**Background**

Car-body plants need a floor-standing six-axis industrial robot arm that carries spot-welding guns and also handles parts. The cell builder supplies a separate control cabinet. We expect to build 1,000 arms a year. It is a mid-priced product: cost matters, but a stopped line costs the user more.

**Goals**

- Payload 88 kg, reach 2,236 mm from the base's turning axis to the wrist centre.
- A full turn of 360° at the base, and at least 110° of wrist bend each way.
- Speeds of at least 150°/s at the base, 120°/s at the shoulder, 140°/s at the elbow, 200°/s in roll and bend, and 300°/s in twist.
- Load moments at the wrist of at least 350 N·m in roll and bend, and 180 N·m in twist.
- Repeatability within 0.1 mm.
- The arm holds its pose under full load when power fails.
- An axis that runs away at full speed with full payload is stopped mechanically just past its range.

**Constraints**

- Mass under 700 kg, for the plant's hoists.
- Tool face to ISO 9409-1-80-6-M8.
- The site's floor plate is steel, 30 mm thick. Measured from the turning axis, it has M20 threads at (±115, ±200) and (±200, ±170) mm, and 12 mm dowels at (±192, −208) mm.
- The gun's services must reach the upper arm: 90 A welding current, a servo gun motor, signals, 24 user lines, four 12 mm water hoses and one 12 mm air hose.
- Supply 200 V three-phase, 4 kW mean.
- IP54. Welding spatter, dust and splashed water are normal.
- Everything that wears or runs out can be renewed without dismantling the arm, and without losing its position references.

The designer's answer:

**What the payload asks of each axis**

The payload weighs 88 × 9.81 = 863 N. With the arm stretched level, arm and payload ask about 4 kN·m of the shoulder and 1.7 kN·m of the elbow. Both are estimates. They lead to one rule: whatever sits beyond the elbow must be light, and heavy units belong near the axes they load.

I set the shoulder 320 mm ahead of the turning axis and 540 mm up, the lower arm at 870 mm, and the wrist centre 1,025 mm forward and 210 mm above the elbow. Reach is 320 + 870 + √(1,025² + 210²) = 2,236 mm.

**Where the motors go**

A parallel link would let the elbow motor sit at the shoulder. That motor weighs 13.5 kg, so the link saves 13.5 × 9.81 × 0.87 = 115 N·m out of 4,000, and costs a second beam and its bearings. I put the motor on the elbow axis.

Bend and twist motors in the wrist would make the drive short. Two 7.5 kg motors at 1.05 m add 155 N·m to an elbow that is already at its limit, and their cables would have to pass the roll axis. So all three wrist motors sit at the elbow, and a tube with a rod inside it drives the wrist.

**Getting the services past a full turn**

A harness looped round a turntable of 214 mm radius must pay out π × 214 = 672 mm for each half turn. I take two bundles up through the turning axis instead, which calls for a hollow reducer. They measure 42 and 45 mm in a passage of 100 mm, with acetal bell mouths at both ends. Between their clips 1,112 and 1,169 mm lie free to twist.

From there they follow a rail on the lower arm to the elbow, held by four rubber-lined clamps. No cable passes the roll axis.

**Reducers and motors**

Repeatability and shock loads point to bought cycloidal reducers with their own main bearings. Planetary gearheads of the same torque are usually longer and have more play.

| Axis | Motor, kW | Whole ratio | Rated / peak, N·m | Full speed, °/s |
|---|---|---|---|---|
| Base | 3.0 | 111 | 1,790 / 4,500 | 170 |
| Shoulder | 4.4 | 172 | 4,140 / 10,400 | 140 |
| Elbow | 2.5 | 150 | 1,600 / 4,000 | 160 |
| Roll | 0.9 | 96 | 408 / 1,000 | 230 |
| Bend | 0.9 | 97 | 408 / 1,000 | 230 |
| Twist | 0.9 | 63 | 206 / 520 | 350 |

- **Shoulder.** The motor gives 28.4 × 172 × 0.85 = 4,150 N·m, just above the load at rest. The reducer is rated at 4,900.
- **Elbow.** The motor gives 15.9 × 150 × 0.85 = 2,030 N·m, but the reducer is rated at 1,600 as a mean for 6,000 hours. The stretched pose exceeds that, so it must not be the normal working pose.
- **Speed.** The shoulder motor needs 140 / 6 × 172 = 4,010 rpm. Its winding reaches 4,200 rpm at 200 V.
- **Brakes.** The shoulder's holds 43 × 172 = 7,400 N·m, and the elbow's 20 × 150 = 3,000.

**One-sided lower arm**

A forked arm would carry the elbow centrally, but needs a second bearing at each end and blocks the side where the motors go in. With one beam, about 206 kg hangs 165 mm off its middle and twists it with 206 × 9.81 × 0.165 = 333 N·m. In a closed box that is a shear stress of only 333,000 / (2 × 174 × 101 × 10) = 0.95 MPa.

The box is ductile iron, 184 mm wide and 111 deep at its waist, with walls of about 10 mm. Its second moment there is about 2.0 × 10⁷ mm⁴, so the whole shoulder peak would stress it with 10.4 × 10⁶ × 92 / (2.0 × 10⁷) = 48 MPa; a common ductile iron yields at about 250. Eighteen M16 screws on a 200 mm circle hold it to the reducer. At 80 kN each and a friction of 0.15 they slip at 21.6 kN·m.

**Light castings beyond the elbow**

Elbow casing, nose, forearm and wrist body are aluminium A356 in temper T6. The forearm tube is 98 mm across with 8 mm walls. Where it begins, a payload at the tool face bends it with 863 × 0.655 = 565 N·m, or 12 MPa against a proof stress of 180. The 2,950 N·m that I estimate at the roll reducer at the elbow's peak would make it 63 at most; fatigue at that load has still to be worked out.

Screw heads would sink into aluminium, so the M8 screws of the forearm, nose, roll reducer and bend cover stand on hardened washers. Base and head stay iron, as their mass loads neither shoulder nor elbow.

At 1,000 a year I choose sand casting for all the links. Die-casting tools for parts this large, with closed hollows, would be hard to repay. Sand casting asks for 1.5° of draft on most faces, cores that can be supported, and machined seats. Brackets are laser-cut and bent sheet. The gears are case-hardened 16MnCr5.

**Turning the wrist from the elbow**

The rod is 15 mm thick and turns at up to 2,740 rpm. Held only at its ends, 867 mm apart, it would whirl at about 2,430 rpm. A small bearing at two thirds of the span steadies it inside the tube; I estimate that the pair then whirls at 4,800 rpm.

Tube and rod are located at the wrist and float 0.7 mm at the elbow, because the warm aluminium forearm grows about 0.3 mm more than they do. Bend goes through one pair of mitre gears. Twist goes through two pairs with three spur gears between them.

**Stopping a run-away arm**

A fixed stop at the base would cost range: a 40 mm lug against a 36 mm block at 191 mm radius ends the turn at about ±169°. A dog that slides along a bar lets the head reach ±182°. Shoulder and elbow have fixed stops 3° past their ranges.

Each stop has a polyurethane buffer for a drive that stalls, and behind it a steel tube that folds once and is then changed. By hand sums the three axes bring 4.0, 2.4 and 0.8 kJ from their speed alone, and the stops take 4.2, 2.5 and 0.85.

Weight and a drive that still pushes add to that while the tubes fold. They fold at about 126, 90 and 42 kN, on radii of 191, 189 and 142 mm, and so over 4.2 / (126 × 0.191) = 0.17 rad at the base, and likewise 0.15 and 0.14. That adds up to 4.5 × 0.17 = 0.8 kJ at the base, (10.4 + 4) × 0.15 = 2.2 at the shoulder and (4 + 1.7) × 0.14 = 0.8 at the elbow, more than any of the three has in hand.

**Assembly and service**

1. The head with its reducer is lowered onto the base and screwed from below, on an open stand.
2. Shoulder reducer, lower arm, elbow casing and their motors follow.
3. Forearm and wrist are built as a unit, shimmed at the bench and screwed to the elbow.
4. Brackets and harnesses come last. The lower clips sit on a bar that slides into the base like a drawer, so a harness can be changed there.

Eight grease rooms each have an inlet and an outlet. The motors' encoders count their turns without batteries: battery-backed ones would lose count, and have to be set again, whenever the motor harness came off.

**Check against the brief**

| Target | Verdict |
|---|---|
| Payload 88 kg, reach 2,236 mm | Reach met. Payload not shown: with its centre at the tool face the shoulder motor has about 4% in hand at rest, on an estimated load, and a centre 200 mm farther out uses that up (863 × 0.2 = 173 N·m). The load must be worked out from the final masses, and the motor or its ratio raised to suit. The elbow reducer limits time spent stretched out, so its mean torque over the plant's cycle must be worked out too |
| Range | Met by the joints: ±180° at the base, ±125° in bend, of which its stop must leave 110°. The bundles' lay at ±180° is to be tested |
| Speeds | Met by 13 to 17%, as in the table; the motors then turn at 3,150 to 4,010 rpm, each below its top speed |
| Wrist moments | Met by the drives: 408, 408 and 206 N·m against 350, 350 and 180. The tilting load on the bend and twist reducers' bearings is to be confirmed by the supplier |
| Repeatability | To be tested |
| Holding without power | Met: 7,400 N·m against 4,000 at the shoulder, 3,000 against 1,700 at the elbow; the wrist's 10 N·m brakes hold 960 in roll and bend and 630 in twist, against 350 and 180 |
| Run-away stop | Missed for roll, bend and twist, which have no end stops. They need buffered ones, sized from their run-away energy; roll and twist then turn less than ±180°, and the brief sets them no range. The wrist's fork clears the forearm by only 4 mm at full bend, so bend must give up some travel to its buffers. Missed too for base, shoulder and elbow if the drive still pushes, and guns that reach past the tool face bring more than the sums count. The crush tubes must be stronger, and longer where there is room, worked out with weight and drive for a load 200 mm past the tool face, where the shoulder motor's margin ends, and then tested |
| Mass | Met: 630 kg against 700; the parts still to come must stay within the rest |
| Tool face, floor plate, services | Met as drawn: six M8 on an 80 mm circle; eight M20 bolts and two 12 mm dowel holes at the plate's places; 50 mm² welding cores, gun motor and signal cables, 24 user lines, four water hoses and one for air |
| 200 V, 4 kW mean | Voltage met; mean power to be tested on the working cycle |
| IP54 | To be tested; the central cable way is open and drains to the floor. Spatter isn't answered yet: sleeves, hoses and acetal covers need materials proven against it |
| Service | Met for both harnesses and grease; there are no batteries to run out. Missed for the motors, as a new one must be set again; for reducers, gears, bearings and their seals, whose joints must be opened; and for the base's crush tubes: they are 33.7 mm thick under a gap of 28 mm, so the head must come off. They must be cut into rings shorter than that gap, which pass it lying flat once the bar is drawn; the drop test must show that the bar still comes out. By hand sums two rings of 22 mm take about a fifth less than one tube of 44, so they must be sized together with the stronger tubes. Does the buyer accept opening joints for reducers, gears and bearings, and setting a new motor again? |
| Cost | Not costed; needs quotes for 1,000 a year |

Weak spots that remain:

- The bundles twist harder in the straight bore than catalogue cable allows, and bend tightly at the ends of shoulder and elbow travel. They are wear parts, and their free lengths need a trial, with cable whose maker allows that twist or else a longer free run. They carry 200 V, so the trial must also set when they are changed, before insulation or earth leads fail.
- The base's dog is pushed about 29 mm above its bar and tips under load, with 126 × 29 = 3,650 N·m; what the 25 mm bar and its slot must bear of that has to be worked out. At 126 kN the head's lug bends with 126,000 × 19.4 / (27 × 40² / 6) = 340 MPa, so in a common ductile iron it may yield before the tube folds. The lug must be a separate piece of tempered 42CrMo4, which yields at about 650 MPa; it and its joint to the head have to be worked out for the stronger tube. The drop test must cover both.
- The bend and twist motors are held by three of their four screws. At 15 kN each these slip at 3 × 15,000 × 0.15 × 0.0725 = 490 N·m, far above the motor's torque.
- The mitre gears have straight teeth, which run louder than spiral ones.
- The roll reducer's bearing takes 3,300 N·m of tilt. I estimate 2,950 at the elbow's peak with the load at the tool face, so a load centred farther out must be moved more gently.
- Reducer hole patterns and ratios need the supplier's confirmation.
- The first castings need X-rays at their thick sections.

The model that follows has no wrist stops, stronger tubes, rings at the base or steel lug yet. I won't release it before they are in, the sums and tests asked for above have come out well, the stops have passed their drop test, the trial has set when the bundles are changed, and the buyer has answered.

design.py (build123d, millimetres) builds the pieces and their assembly, and ends with product, the parts list, where each made piece names the folder of its shop programs. Its other words: bodies: what moves as one, the first standing still; joins: how the copies of a body hold; joints: a tree, each at 0 in the pose drawn; stops: copies that meet at the end of a range; couples: gears, screws, belts and cables; followers: pushed along until they touch; order: each copy with the way it comes from, and how far; show: about six seconds of the product at work; stands: false if it is held, hung or bolted down; mounted: what a wall, door or bench holds; pushed: stays until it is moved on; yearly: how many are made in a year; spec: the ratings, loads, sizes and flows of such a product; drives: what moves each axis; tools: tool points with their payload; harnesses: wires and cables with their ends, holds and runs, cut to length; tolerances: datums, sizes and fits that matter, by piece. Part 1 of 5:

FILE: design.py
"""Six-axis industrial robot, 88 kg payload, 2,236 mm reach. Axes from the floor out: S, L, U, R, B, T."""
import math
from functools import cache
from typing import NamedTuple

from build123d import *


X, Y, Z = Vector(1, 0, 0), Vector(0, 1, 0), Vector(0, 0, 1)


# ---------------------------------------------------------------- kinds of feature

def facing(origin, out, across=None):
    """A plane through origin whose normal is out."""
    return Plane(origin, across or (Y if abs(out.X) > 0.9 else X), out)


def side(y, x=0, z=0):
    """A plane across the robot's width, seen from the harness side: x forward, then up; heights run toward -y."""
    return facing((x, y, z), -Y)


def polar(r, angle):
    return r * math.cos(math.radians(angle)), r * math.sin(math.radians(angle))


def ring(d, count, first=0):
    return [polar(d / 2, first + 360 * k / count) for k in range(count)]


PITCH = {3: 0.5, 4: 0.7, 5: 0.8, 6: 1, 8: 1.25, 10: 1.5, 12: 1.75, 16: 2, 20: 2.5}
TAP_DRILL = {3: 2.5, 4: 3.3, 5: 4.2, 6: 5, 8: 6.8, 10: 8.5, 12: 10.2, 16: 14}
CLEARANCE = {3: 3.4, 4: 4.5, 5: 5.5, 6: 6.6, 8: 9, 10: 11, 12: 13.5, 16: 17.5, 20: 22}
HARD_WASHER = (8.4, 17, 2)  # under M8 heads on aluminium: 147 MPa at a preload of 24 kN
CAP_HEAD = {3: (5.5, 2.5), 4: (7, 3), 5: (8.5, 4), 6: (10, 5), 8: (13, 6), 10: (16, 8), 12: (18, 10), 16: (24, 14), 20: (30, 17)}


class Holes(NamedTuple):
    """Like holes in a face. kind: drill, tap or ream. sink: diameter and height of a counterbore that ends on the face. fine: a fine thread's pitch.
    point: the drill's angle."""
    face: Plane
    spots: list
    d: float
    depth: float
    kind: str = "drill"
    through: bool = False
    sink: tuple = ()
    fine: float = 0
    point: float = 140

    @property
    def core(self):
        """The drill's diameter."""
        return self.d - self.fine if self.fine else TAP_DRILL[self.d] if self.kind == "tap" else round(self.d - 0.2, 1) if self.kind == "ream" else round(self.d, 2)

    @property
    def drilled(self):
        return self.depth if self.through else self.depth + {"drill": 0, "ream": 1.5, "tap": 2.5 * PITCH.get(self.d, 0)}[self.kind]


class Bore(NamedTuple):
    """A stepped seat: (diameter, depth from the face), widest first, each with a lead-in unless it begins deeper than reach.
    ramp: an O-ring is pushed into the last step."""
    face: Plane
    steps: list
    ramp: bool = False
    reach: float = 16


class Bolting(NamedTuple):
    """Cap screws across a joint face whose normal points to their heads; grip: from that face to the heads, or to their hardened washers."""
    face: Plane
    spots: list
    m: int
    length: float
    grip: float
    washers: bool = False

    @property
    def clamped(self):
        return self.grip + HARD_WASHER[2] * self.washers

    def seen_from(self, place):
        return self._replace(face=Plane(place.inverse() * self.face.location))

    def clear(self, sunk=0):
        sink = (HARD_WASHER[1] + 1 if self.washers else math.ceil(CAP_HEAD[self.m][0] * 1.07), sunk) if sunk else ()
        return Holes(self.face.offset(self.grip), self.spots, CLEARANCE[self.m], self.grip, "drill", True, sink)

    def tapped(self, through=0):
        return Holes(self.face, self.spots, self.m, through or math.ceil(self.length - self.clamped + 1.6 * PITCH[self.m]), "tap", bool(through))

    def places(self, frame=Location()):
        return [frame * self.face.location * Pos(u, v, self.clamped) for u, v in self.spots]


class Gear(NamedTuple):
    """Spur teeth between two heights, the first tooth on +x."""
    module: float
    teeth: int
    start: float
    end: float

    @property
    def tip(self):
        return self.module * (self.teeth / 2 + 1)


class Key(NamedTuple):
    """DIN 6885 A parallel key; sunk: depth of its seat in the shaft; room: over it in the hub."""
    width: float
    height: float
    length: float
    sunk: float
    room: float = 0.3


class Panel(NamedTuple):
    """A flat of a sheet piece: corners (x, y[, radius]), holes (x, y, d), windows, flaps and threads (x, y, M): M6 in clinch nuts, smaller ones tapped."""
    corners: list
    holes: list = ()
    windows: list = ()
    flaps: list = ()
    taps: list = ()


class Flap(NamedTuple):
    """A panel bent off the edge a to b, to the left of it; its own x runs from a along that edge."""
    a: tuple
    b: tuple
    angle: float
    panel: Panel
    radius: float = 3


class Reducer(NamedTuple):
    """Outside sizes of a cycloidal reducer, along z from its output face. slope: the length of the swell from front to flange;
    rim, spigot: of an output flange that is wider than the carrier."""
    carrier: float
    front: float
    front_from: float
    flange: float
    flange_from: float
    flange_to: float
    pilot: float
    pilot_to: float
    back: float
    length: float
    bore: float
    slope: float = 0
    rim: float = 0
    spigot: float = 0

    @property
    def o_ring(self):
        """The bore of the O-ring on its pilot; the small ones have none."""
        return self.pilot - 4 if self.pilot > 150 else 0


class Motor(NamedTuple):
    """Outside sizes of a servomotor; its shaft points along +z from the flange's face. box: from there back to the terminal box, if it has one;
    brake: the length of its round brake housing, if that shows."""
    square: float
    flange: float
    pilot: float
    circle: float
    body: float
    cap: float
    shaft: float
    shoulder: float
    reach: float
    key: Key
    tap: int
    box: float = 0
    brake: float = 0


def oblong(x0, y0, x1, y1, r=0):
    return [(x0, y0, r), (x1, y0, r), (x1, y1, r), (x0, y1, r)]


def tab(width, length, r=4):
    return [(0, 0), (width, 0), (width, length, r), (0, length, r)]


# ---------------------------------------------------------------- axes and pose

SHOULDER_X, SHOULDER_Z, LOWER_ARM, ELBOW_RISE, FOREARM, FLANGE_X = 320, 540, 870, 210, 1025, 175
POSE = {"S": 0, "L": -22, "U": 12, "R": 0, "B": -80, "T": 0}
RANGE = {"S": (-180, 180), "L": (-90, 155), "U": (-80, 90), "R": (-360, 360), "B": (-125, 125), "T": (-360, 360)}
SPEED = {"S": 170, "L": 140, "U": 160, "R": 230, "B": 230, "T": 350}
LOWER = Pos(SHOULDER_X, 0, SHOULDER_Z) * Rot(0, POSE["L"], 0)
UPPER = LOWER * Pos(0, 0, LOWER_ARM) * Rot(0, -POSE["U"], 0) * Pos(0, 0, ELBOW_RISE)
WRIST = UPPER * Pos(FOREARM, 0, 0) * Rot(0, -POSE["B"], 0)

DRAFT, LEAD_IN, PLAY, SLIP, NIP, SHEET, SHIM = 1.5, 0.5, 0.04, 0.02, 0.02, 3, 0.5
# What each tooth is thinned by, by module. A spur mesh has twice that play, and so bears an error in its centres of 0.165 (modules 1 and 1.5) or 0.206 (module 2);
# with every fit and position at its limit they are 0.135 (U), 0.145 (L) and 0.16 (B, T) off. The mitres are set by shims
THINNED = {0.5: 0.02, 1: 0.06, 1.5: 0.06, 2: 0.075, 2.5: 0.025}
RAMP_LONG, RAMP_ANGLE = 3, 20  # the lead-in for an O-ring
WARM_NIP = {52: 0.03, 85: 0.04}  # of bearings in aluminium, whose seats open by 0.02 and 0.03 when the wrist is warm

# ---------------------------------------------------------------- bought units

KEY_4, KEY_5, LONG_KEY, KEY_6 = Key(4, 4, 16, 2.5), Key(5, 5, 12, 3), Key(5, 5, 18, 3), Key(6, 6, 14, 3.5)
LOW_KEY = Key(6, 4, 14, 2.5, 0.1)  # DIN 6885-3, for hollow shafts
BIG_MOTOR = Motor(180, 18, 114.3, 200, 180, 42, 35, 4, 79, Key(10, 8, 50, 5), 8, 63)
SHOULDER_MOTOR = BIG_MOTOR._replace(body=184, brake=30)
ELBOW_MOTOR = Motor(130, 12, 110, 145, 146, 32, 24, 7, 55, Key(8, 7, 32, 4), 8, 104, 26)
WRIST_MOTOR = Motor(130, 12, 110, 145, 118, 30, 19, 12, 51, Key(6, 6, 28, 3.5), 6)
MOTOR_SPIGOT, SOCKET_RISE = 3, 16
S_REDUCER = Reducer(250, 290, 10, 350, 48, 72, 290, 88, 284, 100, 110)
L_REDUCER = Reducer(250, 280, 8, 330, 12, 52, 280, 70, 268, 112, 60)
U_REDUCER = Reducer(170, 196, 7, 240, 9, 37, 196, 52, 184, 88, 46)
R_REDUCER = Reducer(136, 160, 22, 196, 60, 86, 158, 98, 146, 102, 54, slope=27, rim=156, spigot=120)
B_REDUCER = Reducer(108, 134, 7, 166, 46, 56, 124, 61, 120, 65, 32)
T_REDUCER = Reducer(84, 108, 4, 132, 24, 34, 100, 41, 96, 44, 32)
RING_PINS = {"S": 68, "L": 64, "U": 56}
WRIST_RATIO = {"R": -50, "B": 53, "T": -47}
CRANK_GEAR = {"S": Gear(2, 33, 82, 98), "L": Gear(1.5, 48, 4, 20), "U": Gear(1, 48, 4, 18)}
CRANK_SHAFT = {"S": (24, 36, 82), "L": (24, 20, 98), "U": (16, 18, 86)}  # diameter, from, to
O_RING_CORD, O_RING_AT = 2.5, 7
BEARINGS = {"6824": (120, 150, 16), "6813": (65, 85, 10), "6011": (55, 90, 18), "6908": (40, 62, 12), "6808": (40, 52, 7),
            "6805": (25, 37, 7), "6804": (20, 32, 7), "6002": (15, 32, 9), "6702": (15, 21, 4), "6900": (10, 22, 6)}
DOWEL_D, DOWEL_SHANK, DOWEL_LONG = 8, 6, 12
CLINCH_M, CLINCH_HOLE, SEAL_NIP = 6, 8.7, 0.2
LUG = 1  # a ring terminal; each lies on bare metal, under an earth screw of its own

# ---------------------------------------------------------------- base and axis S

FOOT_HALF, FOOT_HIGH, BASE_TOP, DECK_Z, NECK_X, NECK_HALF, NECK_TOP = 228, 30, 222, 190, -225, 130, 243
FOOT_QUARTER = [(196, 75, 60), (FOOT_HALF, 140, 40), (FOOT_HALF, 232, 62), (100, 232, 35), (72, 212, 35)]
CONE_FOOT, CONE_TOP, CONE_WALL = 189, 178, 15
# The robot stands on the site's steel floor plate, 30 thick, which is no part of it; the anchors are screwed through that plate
ANCHORS = Bolting(Plane.XY, [(i * x, j * y) for x, y in ((115, 200), (200, 170)) for i in (1, -1) for j in (1, -1)], 20, 80, 50)
STAND = Pos(0, 0, ANCHORS.length - ANCHORS.grip)  # all other heights count from the underside of the foot
ANCHOR_HOLES = Holes(Plane.XY.offset(FOOT_HIGH - 1), ANCHORS.spots, 22, FOOT_HIGH - 1, "drill", True, (36, 4))
FOOT_DOWELS = Holes(Plane.XY.offset(FOOT_HIGH), [(192, -208), (-192, -208)], 12, FOOT_HIGH, "ream", True)
S_AT = Pos(0, 0, DECK_Z)
TUBE_BORE, TUBE_D, TUBE_FOOT, TUBE_TOP, SHRINK = 101, 105, -24, 194, 0.08
DECK_SEAT = Bore(Plane.XY.offset(DECK_Z + 6), [(S_REDUCER.carrier, 6), (120, 12), (TUBE_D, 31)])
S_OUT = Bolting(facing((0, 0, DECK_Z), -Z), ring(200, 12, 15), 16, 45, 25)
S_CASE = Bolting(facing((0, 0, DECK_Z + S_REDUCER.flange_to), -Z), ring(324, 24, 7.5), 12, 45, 24)
TABLE_R, TABLE_Z, TABLE_TOP, TABLE_FLAT, HUB_R, HUB_TOP, PEDESTAL_TOP = 214, 250, 285, -206, 134, 385, 467
S_PINION, S_WHEEL, S_SUN = Gear(2, 36, 137, 161), Gear(2, 114, 116, 138), Gear(2, 66, 82, 98)
S_WASHER, S_WASHER_Z = (9, 45, 6), 148  # it bridges the pinion's bore without dishing
S_MOTOR_ANGLE = 160
S_MOTOR_XY = polar(S_PINION.module * (S_PINION.teeth + S_WHEEL.teeth) / 2, S_MOTOR_ANGLE)
PEDESTAL = facing((*S_MOTOR_XY, PEDESTAL_TOP), Z, Vector(*polar(1, S_MOTOR_ANGLE - 90)))
S_MOTOR = Bolting(PEDESTAL, ring(BIG_MOTOR.circle, 4, 45), 12, 35, BIG_MOTOR.flange)
S_SEAT = Bore(facing((0, 0, TABLE_Z), -Z), [(356, 12), (S_REDUCER.pilot, 43)], ramp=True)
# A sleeve through the last step backs the inner rings while the centre gear is pressed in
S_BEARING_SEAT = Bore(facing((0, 0, 332), -Z), [(150 - NIP / 2, 34), (138, 38), (127, 45)])
S_SEAL_SEAT = Bore(Plane.XY.offset(HUB_TOP), [(130, 12)])
S_MOTOR_SEAT = Bore(PEDESTAL, [(BIG_MOTOR.pilot, 5)])
S_PINION_SEAT = Bore(PEDESTAL.offset(-90), [(90 + SLIP, 22)])  # a bearing beside the pinion takes its tooth force off the motor's shaft
# A bell mouth at each end of the cable tube keeps the bundles off its edges; the upper one turns with them.
BELL_R, BELL_FLAT, BELL_HIGH, BELL_WALL = 76, 67, 12, 4
BELL_SCREWS = [Bolting(face, [polar(71, 90 + a) for a in (-105, -35, 35, 105)], 4, 12, BELL_WALL)
               for face in (facing((0, 0, HUB_TOP), Z, -PEDESTAL.x_dir), S_OUT.face.offset(S_OUT.grip))]

# ---------------------------------------------------------------- shoulder and lower arm

DRUM_R, DRUM_FACE, DRUM_BACK, WEB_BACK = 214, -48, 44, 14
DRUM_WALL = 29
DRUM = facing((SHOULDER_X, DRUM_FACE, SHOULDER_Z), -Y)
L_FACE = DRUM_FACE - L_REDUCER.flange_to
L_CASE_AT = facing((SHOULDER_X, L_FACE, SHOULDER_Z), Y).location
L_OUT_AT = facing((0, L_FACE, 0), Y).location
L_CASE = Bolting(DRUM, ring(304, 24, 7.5), 12, 45, 27)
L_OUT = Bolting(facing((0, L_FACE, 0), -Y), ring(200, 18, 10), 16, 45, 25)
L_MOTOR = Bolting(facing((SHOULDER_X, DRUM_BACK, SHOULDER_Z), Y, -X), S_MOTOR.spots, 12, 35, BIG_MOTOR.flange)
L_SEAT = Bore(DRUM, [(L_REDUCER.pilot, 20)], ramp=True)
L_MOTOR_SEAT = Bore(L_MOTOR.face, [(BIG_MOTOR.pilot, 5), (72, 18), (60, DRUM_WALL)])
RANGE_HOLES = Holes(DRUM, [polar(197, 48 - 15 * k) for k in (-2, *range(9))], 12, 20, "tap")
RANGE_PILOTS = Holes(DRUM, RANGE_HOLES.spots, RANGE_HOLES.core, 64, through=True)  # their tap drill runs through the rim
L_PINION = Gear(1.5, 18, 123, 141)
ARM_FACE, ARM_BACK, ARM_PARTING, ARM_HUB_R, ARM_TOP_R = -222, -110, -135, 166, 122
# along the arm, half width, outer face, inner face
ARM_ROWS = [(20, 152, -194, -112), (100, 133, -199, -111), (180, 108, -213, -110), (260, 96, -221, -110), (340, 92, -221, -110),
            (500, 92, -221, -110), (660, 94, -221, -110), (740, 99, -221, -110), (810, 109, -220, -111), (870, 116, -218, -112)]
ARM_ROOM = [(90, 60, -208, -134), (190, 68, -207, -124), (300, 81, -210, -120), (500, 82, -211, -120), (690, 82, -210, -121), (826, 50, -208, -150)]
L_POCKET, U_POCKET = (115, -128), (82, -145)  # radius, floor
L_ARM_SEAT = Bore(facing((0, L_FACE + 5, 0), Y), [(L_REDUCER.carrier, 5), (30, 14)])
U_FACE = -115
U_OUT_AT = facing((0, U_FACE, LOWER_ARM), Y).location
U_OUT = Bolting(facing((0, U_FACE, LOWER_ARM), -Y), [polar(70, a) for a in range(-42, 223, 24)], 12, 45, 27)
U_ARM_SEAT = Bore(facing((0, U_FACE + 6, LOWER_ARM), Y), [(U_REDUCER.carrier, 6), (30, 15)])
ARM_SIDE = facing((0, ARM_FACE, 0), -Y)
COVER_WALL, POST_HIGH, LIMITER_D = 4, 85, 10
L_COVER_R, L_COVER_TOP, L_COVER_HALF, U_COVER_R, U_COVER_FOOT = 124, 196, 70, 105, 808
POSTS = [(15, 122, 46), (34, 64, 26)]
GUARD_SCREWS = Bolting(ARM_SIDE, [p[:2] for p in POSTS], 6, 100, POST_HIGH + SHEET)
L_COVER_SCREW = Bolting(ARM_SIDE, [(0, -45)], 6, 16, COVER_WALL)
U_COVER_SCREWS = Bolting(ARM_SIDE, [(x, LOWER_ARM + z) for x, z in (polar(93, a) for a in (-16, 90, 196))], 4, 12, COVER_WALL)
RAIL_SCREWS = Bolting(ARM_SIDE.offset(5), [*((x, z) for x in (-62, 54) for z in (308, 604)), (38, 290), (49, 646)], 6, 12, SHEET)
RAIL_LANDS = [(-73, 278, 68, 324), (-73, 588, 68, 658), (-75, 384, -45, 416)]
ARM_EARTH = Bolting(RAIL_SCREWS.face, [(-62, 400)], 6, 12, SHEET + LUG)
HUB_BOSSES = [(0, ARM_HUB_R, -10), (0, ARM_HUB_R, -72), (LOWER_ARM, ARM_TOP_R, 5)]  # along the arm, radius, angle

# ---------------------------------------------------------------- elbow, about the forearm's line

U_CASE_AT = facing((0, U_FACE, -ELBOW_RISE), Y).location
U_CASE = Bolting(facing((0, U_FACE + U_REDUCER.flange_to, -ELBOW_RISE), -Y), ring(218, 16, 11.25), 10, 40, 17)
U_SEAT = Bore(U_CASE.face, [(U_REDUCER.pilot, 17)], ramp=True)
U_DRUM_R, SKIRT_R, SKIRT_END, SKIRT_GAP = 123, 105, 62, -117
U_WALL, U_WELL_R = 18, 91  # motor U stands on a wall at the bottom of the skirt
U_MOTOR = Bolting(facing((0, -7, -ELBOW_RISE), Y, -X), ring(ELBOW_MOTOR.circle, 4, 45), 8, 25, ELBOW_MOTOR.flange)
U_MOTOR_SEAT = Bore(U_MOTOR.face, [(ELBOW_MOTOR.pilot, 4), (62, 16), (48, U_WALL)])
U_PINION = Gear(1, 18, 89, 105)
WEB_NEAR, WEB_FAR, WEB_DEEP, WEB_TOE, WEB_RAKE = -70, 50, 180, (147, -251), 63
WEB_FRONT = Plane(side(0, *WEB_TOE).location * Rot(0, 0, WEB_RAKE))  # its x runs up the web's front edge
WEB_BOSS = facing(WEB_FRONT.from_local_coords((66, 1, 48)), -WEB_FRONT.y_dir, WEB_FRONT.x_dir)
GEARBOX_BACK, GEARBOX_FRONT, GEARBOX_R, GEARBOX_HALF, GEARBOX_TOP = 90, 211, 123, 135, 100
GEARBOX_WALL = 23  # at the sides, where the blind holes for bracket and user panel end short of the grease
WRIST_PINION, TWIST_PINION, LONG_PINION = Gear(2, 24, 0, 16), Gear(2, 29, 0, 16), Gear(2, 24, 44, 60)
# The twist gear is the smaller, so that the pinion of motor B passes it at any angle
B_WHEEL, T_WHEEL, R_WHEEL, IDLER = Gear(2, 44, 0, 12), Gear(2, 39, 0, 12), Gear(2, 46, 0, 16), Gear(2, 26, 0, 14)
PINIONS = {"R": LONG_PINION, "B": WRIST_PINION, "T": TWIST_PINION}
# A thick washer bridges each pinion's bore; that of the roll pinion is sunk, to clear the casing
PINION_WASHER, ROLL_WASHER_Z = (6.6, 22, 4), LONG_PINION.end - 2
T_WHEEL_X, B_WHEEL_X, R_WHEEL_X, BEARING_PLATE_X, R_FACE = 102, 126, 146, 166, 318
R_IDLER_Z = R_WHEEL.teeth + IDLER.teeth
MOTOR_SPOTS = {"R": (0, R_IDLER_Z + IDLER.teeth + LONG_PINION.teeth), "B": polar(B_WHEEL.teeth + WRIST_PINION.teeth, -8),
               "T": polar(T_WHEEL.teeth + TWIST_PINION.teeth, 188)}
MOTOR_CORNERS = {"R": (45, 135, 225, 315), "B": (45, 225, 315), "T": (135, 225, 315)}
WRIST_MOTORS = Bolting(facing((GEARBOX_BACK, 0, 0), -X), [(y + u, -z - v) for axis, (y, z) in MOTOR_SPOTS.items()
                       for u, v in (polar(WRIST_MOTOR.circle / 2, a) for a in MOTOR_CORNERS[axis])], 8, 25, WRIST_MOTOR.flange)
WRIST_MOTOR_SEATS = [Bore(facing((GEARBOX_BACK, *spot), -X), [(WRIST_MOTOR.pilot, 4), (2 * PINIONS[axis].tip + 4, 10)]) for axis, spot in MOTOR_SPOTS.items()]
NOSE_FACE = facing((GEARBOX_FRONT, 0, 0), X)
NOSE_LONG, NOSE_THICK = 36, R_FACE - R_REDUCER.flange_to - GEARBOX_FRONT
NOSE = Bolting(NOSE_FACE, ring(222, 8, 22.5), 8, 40, 14, washers=True)
# Two horns on the nose guard the bundles, which cross the gearbox under their lips.
HORN_IN, HORN_OUT, HORN_TOP, HORN_THICK, HORN_LIP = 34, 78, 192, 21, 10
HORN_REACH = (32, 92)  # of the near and the far lip
CROSSING = {"Welding": 187, "Motor": 140}
NOSE_SEAT = Bore(NOSE_FACE, [(204, 35)])
NOSE_SPIGOT, NOSE_BORE = 29, 154
R_SEAT = Bore(Plane.XY.offset(NOSE_LONG), [(R_REDUCER.flange + 1, NOSE_LONG - NOSE_THICK), (R_REDUCER.pilot, NOSE_LONG - 1)], ramp=True)
PLATE_SEAT = Bore(facing((0, 0, -NOSE_SPIGOT), -Z), [(NOSE_BORE, NOSE_SPIGOT + 2)])
BEARING_PLATE = Bolting(facing((GEARBOX_FRONT - NOSE_SPIGOT, 0, 0), -X), ring(176, 6), 6, 30, 16)
BEARING_PLATE_AT = facing((BEARING_PLATE_X, 0, 0), X).location
ROLL_BEARING_Z, ROLL_SNAP_RING, ROLL_SNAP_GROOVE = 4, (58.7, 63.3, 1.5), (2.3, 3.9)  # in the bearing plate; bore, rim, thickness; depths
R_AT = facing((R_FACE, 0, 0), -X).location
R_CASE = Bolting(facing((R_FACE - R_REDUCER.flange_to, 0, 0), -X), ring(178, 12, 15), 8, 45, 31, washers=True)
BRACKET_SCREWS = Bolting(facing((0, -GEARBOX_HALF, 0), -Y), [(x, z) for x in (153, 186) for z in (66, -30)], 8, 16, SHEET)
SUPPORT_SCREWS = Bolting(facing((0, 0, GEARBOX_TOP), Vector(0, *polar(1, 90 + DRAFT))), [(x, -118) for x in (130, 162)], 8, 16, SHEET)
ELBOW_EARTH = Bolting(facing((0, GEARBOX_HALF, 0), Y), [(184, 0)], 6, 12, LUG)
PANEL_SCREWS = Bolting(facing((0, GEARBOX_HALF, 0), Y), [(x, -12) for x in (106, 134)], 8, 16, SHEET)

# ---------------------------------------------------------------- forearm and wrist

COLLAR_X, COLLAR_END, COLLAR_R, TUBE_R, NECK_R, KNUCKLE_R = R_FACE, 416, 78, 49, 41, 56
KNUCKLE_NEAR, KNUCKLE_FAR, PAD_X, PAD_TOP = -50, 47, (610, 810), 64
# Four screws stand on each of four milled lands between the ribs.
LAND_R, LAND_WIDE, LAND_HIGH, LAND_STEP = 68, 18, 2, 15
R_OUT = Bolting(facing((COLLAR_X, 0, 0), X), [polar(LAND_R, 45 + 90 * q + LAND_STEP * (k - 1.5)) for q in range(4) for k in range(4)], 8, 110, COLLAR_END - COLLAR_X, washers=True)
COLLAR_SEAT = Bore(facing((COLLAR_X, 0, 0), -X), [(R_REDUCER.spigot, 6)])
R_DOWEL = Holes(COLLAR_SEAT.face, [(-LAND_R, 0)], DOWEL_D, 7, "ream")
PAD_HOLES = Holes(Plane.XY.offset(PAD_TOP), [(x, y) for x in PAD_X for y in (-24, 24)], 6, 12, "tap")
COLLAR_HOLE = Holes(Plane.XY.offset(85), [(396, 0)], 8, 12, "tap")
DRIVE_SEAT = Bore(facing((FOREARM + KNUCKLE_R, 0, 0), X), [(68, 21), (66, 92), (52 - WARM_NIP[52], 110), (48, 117)], reach=117)
TUBE_BEARING_Z, SNAP_RING, SNAP_GROOVE = 40, (48.7, 53.3, 1.5), (94.3, 95.9)  # from the bevels' apex; bore, rim, thickness; depths in the seat
B_FACE = KNUCKLE_NEAR + 5
B_OUT_AT, B_CASE_AT = facing((FOREARM, B_FACE, 0), -Y).location, facing((0, B_FACE, 0), -Y).location
B_SEAT = Bore(facing((FOREARM, KNUCKLE_NEAR, 0), -Y), [(B_REDUCER.carrier, B_FACE - KNUCKLE_NEAR), (67, 36)])
# The carrier is screwed through to the knuckle, over and under the drive's bore
B_OUT = Bolting(Plane(B_OUT_AT), [polar(44, k * 90 + 22.5 * j) for k in (1, -1) for j in range(-2, 3)], 8, 70, 54)
B_DOWEL = Holes(B_OUT.face, [polar(44, 180)], DOWEL_SHANK, 7, "ream")
RING_R, RING_FACE, RING_BACK, CHEEK_R, CHEEK_BACK, CHEEK_FACE, T_FACE = 91, -97, -68, 58, 51, 73, 162
RING_SIDE = facing((0, RING_FACE, 0), -Y)
B_COVER = Bolting(Plane(B_CASE_AT).offset(B_REDUCER.flange_from), ring(152, 12, 15), 8, 30, 14, washers=True)
B_CASE = B_COVER._replace(grip=B_REDUCER.flange_to - B_REDUCER.flange_from)  # the cover's screws clamp the reducer's flange too
RING_SEAT = Bore(RING_SIDE, [(B_REDUCER.flange + 1, B_COVER.face.origin.Y - RING_FACE), (B_REDUCER.front, RING_BACK - RING_FACE)])
B_CAP, CAP_R, CAP_HIGH, CAP_BORE = Bolting(RING_SIDE.offset(24), ring(88, 16), 6, 14, 4), 57, 9, 74
TRUNNION_SEAT = Bore(facing((FOREARM, KNUCKLE_FAR, 0), Y), [(65, 4), (45, 24)])  # the cross shaft comes through it, built into its trunnion
HOUSING_Y, HOUSING_LONG = 43, 30
TRUNNION = Bolting(facing((FOREARM, HOUSING_Y, 0), Y), ring(53, 6, 30), 4, 30, 22)
CROSS_GEAR = Gear(2, 23, 4, 16)
SIDE_X = 90
WRIST_IDLER = (SIDE_X / 2, math.sqrt((CROSS_GEAR.teeth + IDLER.teeth) ** 2 - (SIDE_X / 2) ** 2))
CHEEK = facing((0, CHEEK_FACE, 0), Y)
CHEEK_SEAT = Bore(CHEEK, [(85 - WARM_NIP[85], 18.5), (79, CHEEK_FACE - CHEEK_BACK)])  # the gear cover shuts bearing and seal in
SIDE_SEAT = Bore(facing((SIDE_X, CHEEK_FACE, 0), Y), [(67, 9), (46, 34)])
SIDE_AT = facing((SIDE_X, HOUSING_Y, 0), Y).location
SIDE = Bolting(SIDE_SEAT.face.offset(-9), ring(56, 4, 45), 4, 12, 4)
STUD_PILOT, STUD_FLANGE, STUD_HIGH = 9, 20, 18
IDLER_WASHER = (6.4, 13, 2.5)  # bridges from the screw's head to the inner ring without dishing
IDLER_RIB = (6, 8)  # a rib in the idler's bore stands between the outer rings, and a spacer between the clamped inner rings
CHEEK_STUD, PLATE_STUD = ([Holes(face, [spot], 6, thick, "tap", True), Holes(face, [spot], STUD_PILOT, 4, "ream")] for face, spot, thick in
                          ((CHEEK, WRIST_IDLER, CHEEK_FACE - CHEEK_BACK), (facing((0, 0, 0), -Z), (0, -R_IDLER_Z), 24)))
TRUNNION_RELIEF = Bore(facing((0, 0, 0), -Z), [(72, 2)])  # the gear cover turns clear of the trunnion's end
GEAR_COVER = Bolting(CHEEK, [*(polar(51, a) for a in (105, 180, 255)), (50, -48), (112, 36), (112, -36)], 5, 16, 7)
BODY_FRONT = T_FACE - T_REDUCER.flange_to
T_AT = facing((T_FACE, 0, 0), -X).location
T_CASE = Bolting(facing((BODY_FRONT, 0, 0), X), [polar(60, a) for a in range(45, 316, 30)], 5, 20, 10)
T_SEAT = Bore(T_CASE.face, [(T_REDUCER.pilot, 11)])
T_OUT = Bolting(facing((T_FACE, 0, 0), X), ring(64, 12, 15), 6, 16, 6)
# along the wrist, near side and its half height, far side and its half height, corner radius
BODY_ROWS = [(25, -96, 86, 70, 52, 8), (60, -94, 76, 70, 54, 22), (88, -84, 67, 69, 59, 44), (112, -66, 63, 65, 63, 60)]
MITRE_MODULE, T_MITRE, B_MITRE = 2.5, (16, 14.5), (24, 24)  # teeth, and the toe's distance from the apex
T_MITRE_BACK, B_MITRE_BACK, MITRE_BEARING_Z = 35, 43, 25  # from the apex
ROD_D, ROD_TIP, ROD_LONG, ROD_SEAT, DRIVE_TUBE_D, DRIVE_TUBE_BORE, DRIVE_TUBE_LONG, DRIVE_TUBE_X = 15, 12, 906.4, 2, 28, 20, 850, 136
ROD_X = T_WHEEL_X + ROD_SEAT
ROD_KEY, TUBE_KEY, R_KEY, MITRE_KEY = ROD_LONG - 10, DRIVE_TUBE_LONG - 20, 116, 81
# Bend and twist gear sit on side-fit involute splines, between a shoulder and a snap ring. The motors' peak presses half of the flanks with 14 MPa
TUBE_SPLINES, ROD_SPLINES, HOB_ROOM = Gear(0.5, 54, 0, 10), Gear(0.5, 28, 0, 22), 7
TUBE_RING, ROD_RING = (26.6, 31.2, 1.5), (14.3, 17.8, 1)  # bore, rim, thickness
TUBE_GROOVE, ROD_GROOVE = ((bore, 1.5, 1.6 + thick) for bore, _, thick in (TUBE_RING, ROD_RING))
# A cross gear is drawn on by its shaft's own thread until the washer seats on the shaft, which loads no bearing
MITRE_SHAFT_END = CHEEK_FACE + CROSS_GEAR.end + 0.05
# Rod and tube are located at the wrist and float at the elbow, as the warm forearm grows 0.3 more than they do
FLOAT = 0.7
# A sealed ball bearing against a collar on the rod, at two thirds of the span, floats in a reamed seat in the tube. So the two whirl at 4,800 rpm, and turn at up to 2,750
STEADY_Z, ROD_BAR = 600, 16
STEADY_BORE = Holes(Plane.XY.offset(DRIVE_TUBE_LONG), [(0, 0)], BEARINGS["6702"][1] + SLIP, 285, "ream")
# The tool face is ISO 9409-1-80-6-M8.
TOOL_FACE = Plane.XY.offset(FLANGE_X - T_FACE)
TOOL_HOLES = Holes(TOOL_FACE, ring(80, 6, 30), 8, FLANGE_X - T_FACE, "tap", True)
TOOL_PIN = Holes(TOOL_FACE, ring(80, 1), 8, 8, "ream")

# ---------------------------------------------------------------- end stops
# The stops lie 2 (S) and 3 degrees (L, U) past the ends of the ranges. A polyurethane buffer takes a drive that stalls against it (23, 51 and 24 kN).
# A run-away arm at full speed, with payload and rotor, brings 4.0, 2.4 and 0.8 kJ: a short steel tube behind the buffer then folds up at about 126, 90 and 42 kN,
# and is changed afterwards. Buffer and tube take 4.2, 2.5 and 0.85 kJ

OVERRUN, S_OVERRUN = 3, 2
# S turns further than a fixed stop allows: the head's lug pushes a dog along a bar in the base, under the turntable, to a buffer at either end
S_LUG, DOG_LONG, DOG_WIDE, DOG_HIGH, DOG_PLAY = (183, 210, 20), 36, 35, 55, 0.2  # the lug: from and to what radius, half width
BAR_D, BAR_X, BAR_Z, SLOT_WIDE, SLOT_CORNER, SLOT_DEEP = 25, -191, 202, 46, 6, 41
S_TUBE, S_BUFFER = (33.7, 4, 44), (BAR_D - 0.3, 40, 8)  # diameter, wall, length; bore, diameter, length. The buffer grips the bar, and so keeps its tube at the slot's end
DOG_TRAVEL = DOG_LONG / 2 + S_LUG[2] - BAR_X * math.sin(math.radians(S_OVERRUN))
SLOT_HALF = DOG_TRAVEL + DOG_LONG / 2 + S_BUFFER[2] + S_TUBE[2]
DOG_SLOT = Plane((BAR_X, 0, BASE_TOP))
DOG_BORE = Holes(facing((0, DOG_LONG / 2, BAR_Z - BASE_TOP + SLOT_DEEP - DOG_PLAY), Y), [(0, 0)], BAR_D + DOG_PLAY, DOG_LONG, through=True)
BAR_HOLE = Holes(facing((BAR_X, NECK_HALF + 2, BAR_Z), Y), [(0, 0)], BAR_D + 0.1, 2 * NECK_HALF + 4, through=True)
BAR_SCREW = Bolting(Plane((BAR_X, 0, BAR_Z + BAR_D / 2)), [(0, NECK_HALF - 7)], 6, 20, BASE_TOP - BAR_Z - BAR_D / 2)
BAR_SCREW_HOLE, BAR_AT = BAR_SCREW.clear()._replace(depth=BAR_SCREW.grip + 1), Pos(BAR_X, 0, BAR_Z)
# The buffers of L stand on the head and are struck by the lower arm; those of U stand on the lower arm and are struck by the elbow casing.
# Each striking face is radial; these are their angles up from forward, for the low and the high end of the range
L_STRIKE, U_STRIKE = (79, 54), (-16, 122)
L_LUG_FOOT, L_LUG_FRONT, L_LUG_TOP, U_ABUTMENT_Y, ARM_PAD = 173, 121, 240, -23, (70, 724, 117, 770)
L_PAD, U_PAD, PAD_BACK = (36, 56, 20, 189, -79), (24, 48, 16, 142, -50), 6  # along the radius, along the axis, thick, radius and y of the middle; its steel back
L_BOX, U_BOX = (30, 50, 3, 32), (20, 40, 2, 22)  # hollow sections: along the radius, along the axis, wall, length


class Stop(NamedTuple):
    """ray: the parting plane, its y along the striking face; edge: where the abutment's face meets that plane; screws: those of the pad."""
    ray: Plane
    edge: float
    screws: Bolting


def ray(hub, angle):
    """A side plane through an axis, turned so that its y points that far up from forward."""
    return Plane(hub.location * Rot(0, 0, angle - 90))


def end_stop(hub, angle, pad, box, way):
    """hub: the casting's parting plane at the axis; way: 1 if the abutment lies clockwise of the striking face. The screws lie just inside the box's walls, and place it."""
    (_, _, thick, r, y), (_, wide, wall, high), plane = pad, box, ray(hub, angle)
    x, rise = way * (thick + high), hub.origin.Y - y
    lean = math.copysign(math.tan(math.radians(DRAFT)), rise)
    face = facing((x, r, rise), Vector(-way, 0, lean).normalized(), Y)
    screws = Bolting(Plane(plane.location * face.location), [(0, k * (wide / 2 - wall - 3)) for k in (-1, 1)], 5, high + PAD_BACK + 12, high + PAD_BACK)
    return Stop(plane, x - way * rise * lean, screws)


L_STOPS = [end_stop(side(0, SHOULDER_X, SHOULDER_Z), angle - limit - k * OVERRUN, L_PAD, L_BOX, k) for angle, limit, k in zip(L_STRIKE, RANGE["L"], (-1, 1))]
U_STOPS = [end_stop(side(ARM_PARTING, 0, LOWER_ARM), angle + limit + k * OVERRUN, U_PAD, U_BOX, -k) for angle, limit, k in zip(U_STRIKE, RANGE["U"], (-1, 1))]

# ---------------------------------------------------------------- grease
# Each of the eight rooms (S, L, U, the elbow's gears, R, B, T, the cheek's gears) has an inlet and an outlet; on S, L, U, R and B they lie at opposite ends of the reducer.
# Their screwed faces, and the heads of the screws that enter them, are closed with liquid sealant

PLUG_M, PLUG_PITCH, PLUG_LONG, PLUG_SUNK, DUCT = 10, 1, 8, 1.5, 6


def ports(face, deep, spots=((0, 0),), through=True):
    return Holes(face, list(spots), PLUG_M, deep, "tap", through, fine=PLUG_PITCH)


def radial(plane, r, angle):
    """The plane that touches a cylinder about the given plane's normal."""
    at = plane.from_local_coords(polar(r, angle))
    return facing(at, at - plane.origin, plane.z_dir)


def duct(port, deep):
    return Holes(port.face, port.spots, DUCT, deep, point=118)


def grease_way(face, under, r, to, angle):
    """A port in the rim of a hub, a duct that runs inward under the hub's face, and a hole from there up to the face."""
    port = ports(radial(face.offset(-under), r, angle), 12, through=False)
    return [port, duct(port, r - to), Holes(face, [polar(to, angle)], DUCT + 2, under + 4, point=118)]


HEAD_PLUGS = [ports(facing(PEDESTAL.from_local_coords((-85, 30, -62)), -PEDESTAL.x_dir, Z), 19), ports(L_MOTOR.face, DRUM_WALL, [(0, -112)])]
BASE_WAY = grease_way(Plane(S_AT), 10, CONE_TOP + 4, 100, 60)
S_PASSAGE = Holes(facing((0, 0, 0), -Z), [(x, -y) for x, y in BASE_WAY[2].spots], 12, 80, through=True)  # through the carrier
ARM_WAYS = [grease_way(Plane(L_OUT_AT), 13, ARM_HUB_R - 0.5, 82, 180), grease_way(Plane(U_OUT_AT), 14, ARM_TOP_R, 50, -162)]
ELBOW_PLUGS = [ports(PANEL_SCREWS.face, GEARBOX_WALL, [(160, -40), (160, 40)]), ports(radial(U_CASE.face.offset(-23), U_DRUM_R + 0.7, 247.5), 30)]
NOSE_PLUG = ports(radial(Plane.XY.offset(8), GEARBOX_R + 1.5, 0), 13, through=False)
R_WAY = grease_way(Plane.XY.offset(R_REDUCER.length - 2), R_REDUCER.length - 12, R_REDUCER.rim / 2, 45, 0)  # through the carrier
DOME_HIGH = 32
DOME_PLUGS = ports(Plane.XY.offset(DOME_HIGH), 11, [(-17, 0), (SIDE_X + 17, 0)])
KNUCKLE_PLUG = ports(facing((FOREARM, 0, KNUCKLE_R), Z), 25)
BODY_PLUGS = [ports(facing((106, 0, 65.5 * k), Z * k), 13, through=False) for k in (1, -1)]
BODY_DUCTS = [Holes(port.face, port.spots, DUCT, 42, through=True) for port in BODY_PLUGS]

# ---------------------------------------------------------------- zero references
# At zero an 8 mm pin slides through the head into the base (S) and into the lower arm (L). Pairs of dots bring U, R, B and T within a motor's turn;
# a level on the forearm's milled pads (U, R) and on the tool face with its pin (B, T) sets them finely.

S_ZERO, L_ZERO = polar(192, 219), polar(203, 68)
BASE_ZERO = Holes(Plane.XY.offset(BASE_TOP), [S_ZERO], 8, 12, "ream")
HEAD_ZEROS = [Holes(Plane.XY.offset(TABLE_TOP + 4), [S_ZERO], 8, TABLE_TOP + 4 - TABLE_Z, "ream", True), Holes(DRUM, [L_ZERO], 8, 52, "ream", True)]
LUG_Y = -54


def dot(face):
    return Holes(face.offset(1), [(0, 0)], 3, 2, point=118)


ARM_ZEROS = [Holes(facing((0, LUG_Y, 0), Y), [(L_ZERO[0], -L_ZERO[1])], 8, 12, "ream"), dot(radial(U_OUT.face, ARM_TOP_R - 0.7, -30))]
ELBOW_ZERO = dot(radial(U_CASE.face.offset(-6), 123.3, -30))
NOSE_ZERO = dot(facing((105.5, 0, 32), Vector(1, 0, 1.1).normalized(), Y))
FOREARM_ZEROS = [dot(facing((COLLAR_X + 6, COLLAR_R, 0), Y)), dot(radial(B_SEAT.face.offset(-6), 67, 90))]
BODY_ZEROS = [dot(radial(RING_SIDE.offset(-20), RING_R, 90)), dot(radial(T_CASE.face.offset(-5), 67, 90))]
FLANGE_ZERO = dot(radial(Plane.XY.offset(3), 51.5, 90))

# ---------------------------------------------------------------- harness, brackets and connector box

BIG_BUNDLE, SMALL_BUNDLE, SLEEVE_WALL, SLEEVE_LONG, SADDLE_WIDE, SADDLE_SHEET = 45, 35, 6, 80, 36, 2
SLEEVE_WAIST, SLEEVE_SQUEEZE, SLEEVE_SLIT, CUFF_WALL = 1.5, 0.2, 1, 2.5
TIE_WIDE, TIE_THICK, TIE_AT = 7.6, 1.5, 26
BIG_R, SMALL_R = (d / 2 + SLEEVE_WALL - SLEEVE_WAIST - SLEEVE_SQUEEZE for d in (BIG_BUNDLE, SMALL_BUNDLE))
BUNDLE_GAP = BIG_R + SMALL_R
CUSHION_BORES = [(BIG_BUNDLE, 0), (SMALL_BUNDLE, math.hypot(BUNDLE_GAP, BIG_R - SMALL_R))]
SADDLE = Bolting(Plane.XY, [(0, -BIG_R - 14), (0, BUNDLE_GAP + SMALL_R + 14)], 6, 10, SADDLE_SHEET)
HORN_TIE_Y, SUPPORT_TIE_Y, SUPPORT_X, SUPPORT_RISE = (HORN_IN + HORN_OUT) / 2, -83, (110, 206), 39
HORN_TIE_HOLES = Holes(facing((HORN_TIE_Y, HORN_TOP, 0), Y), [(0, GEARBOX_FRONT - x + k * 12) for x in CROSSING.values() for k in (-1, 1)], 9, HORN_LIP, through=True)
TRAY_Z, TRAY_CLAMP, TAB_X = 315, (-78, -222), (60, -142)
TAB_SCREWS = Bolting(facing((0, TABLE_FLAT, 0), -Y), [(x, 266) for x in TAB_X], 8, 16, SHEET)
RAIL_CLAMP_X, RAIL_CLAMPS = -28, (244, 694)
ELBOW_CLAMP, ELBOW_CLAMP_ANGLE, BRACKET_WEB, BRACKET_BEND = (50, 38), -34, 88, 90
BOX_BACK, BOX_FLOOR, BOX_LIP, BOX_FOOT = -372, 22, 26, 46
BOX_SCREWS = Bolting(facing((NECK_X, 0, 0), -X), [(y, -z) for y in (-94, 94) for z in (55, 170)], 6, 12, SHEET)
PLATE_SCREWS = Bolting(facing((BOX_BACK, 0, 0), -X), [(y, -z) for y in (-113, 113) for z in (40, 100, 165, 225)], 6, 10, SHEET)
TIE_BAR_SCREWS = Bolting(BOX_SCREWS.face, [(-30, -33), (30, -33)], 6, 16, SHEET)
BASE_EARTH = Bolting(BOX_SCREWS.face, [(y, -170) for y in (20, -20, -60)], 6, 12, LUG)
CLIP_BRACKET_SCREWS = Bolting(facing((-100, -TABLE_FLAT, TAB_SCREWS.spots[0][1]), Y, -X), [(-25, 0), (25, 0)], 8, 16, SHEET)

# Rubber-lined clips hold both bundles at each end of the stretch that twists with S. The motor bundle is thicker there by the leads of S and L
CLIP_BORES, CLIP_WALL, CLIP_WIDE, CLIP_TAIL, CLIP_STAGGER = {"Motor": 42, "Welding": BIG_BUNDLE}, 3, 15, 2, 11
TIE_BAR_TOP, TIE_BAR_HALF = 61, 55
CLIP_SCREWS = [Bolting(Plane(at), [(CLIP_STAGGER, 0), (-CLIP_STAGGER, 0)], 6, 10, CLIP_TAIL) for at in
               ((-145, 0, TIE_BAR_TOP), (CLIP_BRACKET_SCREWS.face.origin.X, -TABLE_FLAT - 13, TRAY_Z))]
NECK_WINDOW, NECK_SEAL_X, NECK_SEAL_THICK, FOAM_SQUEEZE = (-78, 52, 78, 155, 20), -182, 5, 1.5
TRAY_SCREWS = Bolting(Plane.XY.offset(TRAY_Z), [(x, TABLE_FLAT + 13) for x in TAB_X], 6, 10, SHEET)
FENCE_X, FENCE_FOOT, FENCE_HOLE = -92, 100, (-110, 116)
FENCE_SCREWS = Bolting(facing((FENCE_X, 0, 0), X, Z), [(z, 246) for z in (275, 400, 535, 660)], 6, 10, SHEET)
GUARD_TAB_SCREW = Bolting(ARM_SIDE.offset(POST_HIGH), [FENCE_HOLE], 6, 10, SHEET)
PLATE_OUTSIDE = PLATE_SCREWS.face.offset(SHEET)
# Rectangular sockets have the panel cut-out and holes of size 24 B, whose frame takes six modules; round ones a square flange of shell size 20.
SOCKET_CUT, SOCKET_HOLES = (35, 112), [(u, v) for u in (-16, 16) for v in (-65, 65)]
ROUND_CUT, ROUND_HOLES = 29, [(u, v) for u in (-14.7, 14.7) for v in (-14.7, 14.7)]
BASE_SOCKETS = {name: (54 * k, -98) for k, name in enumerate(("weld", "power", "encoder"), -1)}
HOOD_CUT, HOOD_HOLES, HOOD_HIGH, BACKSHELL = (45, 122), [(u, v) for u in (-22.5, 22.5) for v in (-68, 68)], 64, 26  # the elbow's sockets are shut at the back
BASE_USER, BASE_AIR, ELBOW_WELD, ELBOW_USER, ELBOW_AIR = (80, -218), (88, -182), (32, 77), (94, 98), (132, 98)
ELBOW_WATER = [(u, v) for u in (92, 126) for v in (26, 58)]
UNION_D, UNION_OUT, UNION_IN = 20, 18, 20
HOSE_SCREWS = Bolting(facing((0, -NECK_HALF, 0), -Y), [(-350, 84), (-318, 84)], 6, 10, SHEET)
HOSE_ROOF, HOSE_WALL = 240, -452
HOSE_TOPS = [(x, y) for y in (-188, -156) for x in (-354, -322)]
HOSE_INLETS = [(y, z) for y in (-188, -156) for z in (96, 130)]
HOSE_HOLES = [(x, z) for z in (126, 150) for x in (-342, -320)]


def hose_window(grow=0):
    return oblong(-354 - grow, 114 - grow, -308 + grow, 166 + grow, 8)


def clip_eye(d):
    """The middle of a clip's bore, from the foot of its screw."""
    return 0, d / 2 + CLIP_WALL + 8, d / 2 + CLIP_WALL


# ---------------------------------------------------------------- sketches and features

def outline(corners):
    """A flat face through corners (x, y) or (x, y, radius)."""
    ends = []
    for before, corner, after in zip([corners[-1], *corners], corners, [*corners[1:], corners[0]]):
        at, r = Vector(*corner[:2]), corner[2] if len(corner) > 2 else 0
        u, v = (Vector(*before[:2]) - at).normalized(), (Vector(*after[:2]) - at).normalized()
        half = math.radians(u.get_angle(v)) / 2
        ends.append((at + u * r / math.tan(half), at + (u + v).normalized() * (r / math.sin(half) - r), at + v * r / math.tan(half)) if r else (at,))
    edges = []
    for here, there in zip(ends, [*ends[1:], ends[0]]):
        if len(here) > 1:
            edges.append(Edge.make_three_point_arc(*here))
        if (there[0] - here[-1]).length > 1e-4:
            edges.append(Edge.make_line(here[-1], there[0]))
    face = Face(Wire(edges))
    return face if face.normal_at().Z > 0 else outline(corners[::-1])


def keyhole(r, top, half, corner=6):
    """Corners of a circle about the origin that runs out along tangents to a straight end at y = top."""
    lean = math.degrees(math.atan2(top, half) - math.acos(r / math.hypot(top, half)))
    x, y = polar(r / math.cos(math.radians(lean + 90) / 2), (lean - 90) / 2)
    return [(x, y, r), (half, top, corner), (-half, top, corner), (-x, y, r)]


def spun(profile, plane=Plane.XY):
    """A profile of (radius, height[, fillet]) turned about the plane's normal."""
    return Solid.revolve(plane * (Plane.XZ * outline(profile)), 360, Axis(plane.origin, plane.z_dir))


def rod(d, start, end, plane=Plane.XY):
    return Solid.make_cylinder(d / 2, end - start, plane.offset(start))


def prism(corners, start, end, plane=Plane.XY):
    return Solid.extrude(plane.offset(start) * outline(corners), plane.z_dir * (end - start))


def drafted(corners, plane, *heights, edge=0, draft=DRAFT):
    """A cast block that narrows from its parting plane to each of the heights, with rounded edges there."""
    halves = []
    for height in heights:
        face = plane * outline(corners)
        half = Solid.extrude_taper(face if height > 0 else -face, plane.z_dir * height, draft)
        if edge:
            half = half.fillet(edge, half.faces().sort_by(Axis(plane.origin, plane.z_dir * height))[-1].edges())
        halves.append(half)
    return halves[0].fuse(*halves[1:]) if halves[1:] else halves[0]


def lofted(sections, ruled=False):
    return Solid.make_loft([(plane * outline(corners)).outer_wire() for plane, corners in sections], ruled)


def broken(profile, size=LEAD_IN):
    """A turned profile, listed anticlockwise, with its square outside corners chamfered."""
    out = []
    for before, at, after in zip([profile[-1], *profile], profile, [*profile[1:], profile[0]]):
        u, v = Vector(*at) - Vector(*before), Vector(*after) - Vector(*at)
        if at[0] and u.normalized().cross(v.normalized()).Z > 0.999 and min(u.length, v.length) > 2.5 * size:
            out += [(round(p.X, 4), round(p.Y, 4)) for p in (Vector(*at) - u.normalized() * size, Vector(*at) + v.normalized() * size)]
        else:
            out.append(at)
    return out


def drill(*groups):
    """Cuts groups of holes in the piece being built."""
    for h in groups:
        r, core = h.d / 2, h.core / 2
        mouth = [(0, h.sink[1]), (h.sink[0] / 2, h.sink[1]), (h.sink[0] / 2, 0)] if h.sink else [(0, 0)]
        step = [(core, -h.depth), (core, -h.drilled)] if core < r else []
        floor = [(0, -h.depth)] if h.through else [*step, (0, -h.drilled - core / math.tan(math.radians(h.point / 2)))]
        cutter = spun([*mouth, (r, 0), (r, -h.depth), *floor])
        add([h.face.location * Pos(u, v) * cutter for u, v in h.spots], mode=Mode.SUBTRACT)


def seat_outline(seat):
    profile, top = [], 0
    for d, depth in seat.steps:
        wide, long = (RAMP_LONG * math.tan(math.radians(RAMP_ANGLE)), RAMP_LONG) if seat.ramp and d == seat.steps[-1][0] else (LEAD_IN, LEAD_IN)
        profile += [(d / 2 + wide, -top), (d / 2, -top - long)] if top < seat.reach else [(d / 2, -top)]
        profile.append((d / 2, -depth))
        top = depth
    return profile


def bore(*seats):
    """Cuts stepped seats in the piece being built."""
    add([spun([(0, 0), *seat_outline(seat), (0, -seat.steps[-1][1])], seat.face) for seat in seats], mode=Mode.SUBTRACT)


def half_tooth(module, teeth, r):
    """Half the angle, in radians, that a 20 degree involute tooth covers at radius r."""
    pitch = module * teeth / 2
    involute = lambda radius: math.tan(a := math.acos(min(1, pitch * math.cos(math.radians(20)) / radius))) - a
    return (math.pi / 2 - THINNED[module] / module) / teeth + involute(pitch) - involute(r)


def cut_teeth(gear):
    """Cuts spur teeth in the blank being built."""
    root = gear.tip - 2.25 * gear.module
    low = max(root, gear.module * gear.teeth / 2 * math.cos(math.radians(20)))
    radii = [low + (gear.tip - low) * f for f in (0, 0.12, 0.36, 0.66, 1)]
    at = lambda k, side, r: (*polar(r, 360 * k / gear.teeth + side * math.degrees(half_tooth(gear.module, gear.teeth, r))), gear.start)
    gaps = []
    for k in range(gear.teeth):
        left, right = [at(k, 1, r) for r in radii], [at(k + 1, -1, r) for r in radii]
        beyond = at(k + 0.5, 0, gear.tip + gear.module)
        edges = [Edge.make_spline(left), Edge.make_spline(right), Edge.make_line(left[-1], beyond), Edge.make_line(beyond, right[-1]),
                 Edge.make_three_point_arc(at(k, 1, root), at(k + 0.5, 0, root), at(k + 1, -1, root))]
        if low > root:
            edges += [Edge.make_line(at(k, 1, root), left[0]), Edge.make_line(at(k + 1, -1, root), right[0])]
        gaps.append(Solid.extrude(Face(Wire(edges)), Z * (gear.end - gear.start)))
    add(gaps, mode=Mode.SUBTRACT)


def hub_flanks(hub):
    """Three points on each flank in a splined bore, anticlockwise round it."""
    half = lambda r: math.degrees(half_tooth(hub.module, hub.teeth, r) + THINNED[hub.module] / hub.module / hub.teeth)
    radii = [hub.tip + rise * hub.module for rise in (-1.9, -1, 0.25)]
    return [[polar(r, 360 * k / hub.teeth - sense * half(r)) for r in radii[::sense]] for k in range(hub.teeth) for sense in (1, -1)]


def cut_hub(hub):
    """Cuts splines in the bore of the piece being built."""
    flanks = hub_flanks(hub)
    edges = [edge for flank, after in zip(flanks, [*flanks[1:], flanks[0]]) for edge in (Edge.make_three_point_arc(*flank), Edge.make_line(flank[-1], after[0]))]
    add(Solid.extrude(Pos(0, 0, hub.start) * Face(Wire(edges)), Z * (hub.end - hub.start)), mode=Mode.SUBTRACT)


def hob_relief(splines):
    return 2 * splines.tip - 4.8 * splines.module, splines.end, splines.end + HOB_ROOM


def mitre_head(teeth, toe):
    """The turned outline of a mitre gear's head, its apex at the origin: toe, heel and back."""
    pitch, step = MITRE_MODULE * teeth / 2, MITRE_MODULE / math.sqrt(2)
    return [(toe * (pitch + step) / (pitch - step), toe), (pitch + step, pitch - step), (pitch - 3, pitch + 3)]


def mitre_flank(teeth, count):
    """Points, at the heel, of one involute flank of the tooth gap that lies on +x: from over the tip down to the root."""
    pitch = MITRE_MODULE * teeth / 2
    cone, virtual, flank = pitch * math.sqrt(2), teeth * math.sqrt(2), []
    for k in range(count):
        r = cone + 1.25 * (1 - 2 * k / (count - 1)) * MITRE_MODULE
        angle = math.pi / virtual - half_tooth(MITRE_MODULE, virtual, r)
        flank.append(Vector(pitch, r * math.sin(angle), pitch) + Vector(1, 0, -1).normalized() * (r * math.cos(angle) - cone))
    return flank


def cut_mitre_teeth(teeth):
    """Cuts straight bevel teeth in the blank being built, the first tooth on +x."""
    sections = []
    for share in (0.55, 1.04):
        left, right = ([Vector(p.X, k * p.Y, p.Z) * share for p in mitre_flank(teeth, 9)] for k in (1, -1))
        sections.append(Wire([Edge.make_spline(left), Edge.make_line(left[-1], right[-1]), Edge.make_spline(right[::-1]), Edge.make_line(right[0], left[0])]))
    gap = Solid.make_loft(sections, True)
    add([Rot(0, 0, 360 * (k + 0.5) / teeth) * gap for k in range(teeth)], mode=Mode.SUBTRACT)


def keyway_top(key, d):
    return d / 2 - key.sunk + key.height + key.room


def cut_keyway(key, d, start, end):
    add(prism(oblong(0, -key.width / 2, keyway_top(key, d), key.width / 2), start, end), mode=Mode.SUBTRACT)


def key_seat(key, d, z):
    """The floor of a key's seat on the +x side of a shaft."""
    return Plane((d / 2 - key.sunk, 0, z), Z, X)


def key_solid(key, plane=Plane.XY):
    return prism(oblong(-key.length / 2, -key.width / 2, key.length / 2, key.width / 2, key.width / 2), 0, key.height, plane)


def panel_face(panel, tapped=True):
    threaded = [(x, y, CLINCH_HOLE if m == CLINCH_M else m) for x, y, m in panel.taps if tapped or m == CLINCH_M]
    holes = [Wire.make_circle(d / 2, Plane((x, y, 0))) for x, y, d in [*panel.holes, *threaded]]
    return Face(outline(panel.corners).outer_wire(), holes + [outline(w).outer_wire() for w in panel.windows])


def flap_edge(flap):
    return Plane(Vector(*flap.a), Vector(*flap.b) - Vector(*flap.a), Z).location


def flap_place(flap, thick=SHEET):
    """Where a flap's panel lies in its parent's coordinates once it is bent."""
    centre = thick + flap.radius if flap.angle > 0 else -flap.radius
    return flap_edge(flap) * Pos(0, 0, centre) * Rot(flap.angle, 0, 0) * Pos(0, 0, -centre)


def folded(panel, thick=SHEET, place=Location()):
    """The flats and bends of a sheet piece."""
    solids = [place * Solid.extrude(panel_face(panel), Z * thick)]
    for flap in panel.flaps:
        centre = thick + flap.radius if flap.angle > 0 else -flap.radius
        section = Plane.XZ * outline(oblong(0, 0, math.dist(flap.a, flap.b), thick))
        solids.append(place * flap_edge(flap) * Solid.revolve(section, abs(flap.angle), Axis((0, 0, centre), X * flap.angle)))
        solids += folded(flap.panel, thick, place * flap_place(flap, thick))
    return solids


def blend(casting, solid, r):
    """Adds a solid to the casting being built, with a fillet where the two meet."""
    add(solid)
    fillet(casting.edges(Select.NEW), r)


# ---------------------------------------------------------------- cast links

def wedge(inner, outer, half, angle):
    """Corners of a block between two values of x, half being its half width at x = 0."""
    return [(x, k * (half + x * math.tan(math.radians(angle)))) for x, k in ((inner, -1), (outer, -1), (outer, 1), (inner, 1))]


def foot_outline():
    half = [*FOOT_QUARTER, *((-x, y, r) for x, y, r in FOOT_QUARTER[::-1])]
    return [*half, *((-x, -y, r) for x, y, r in half)]
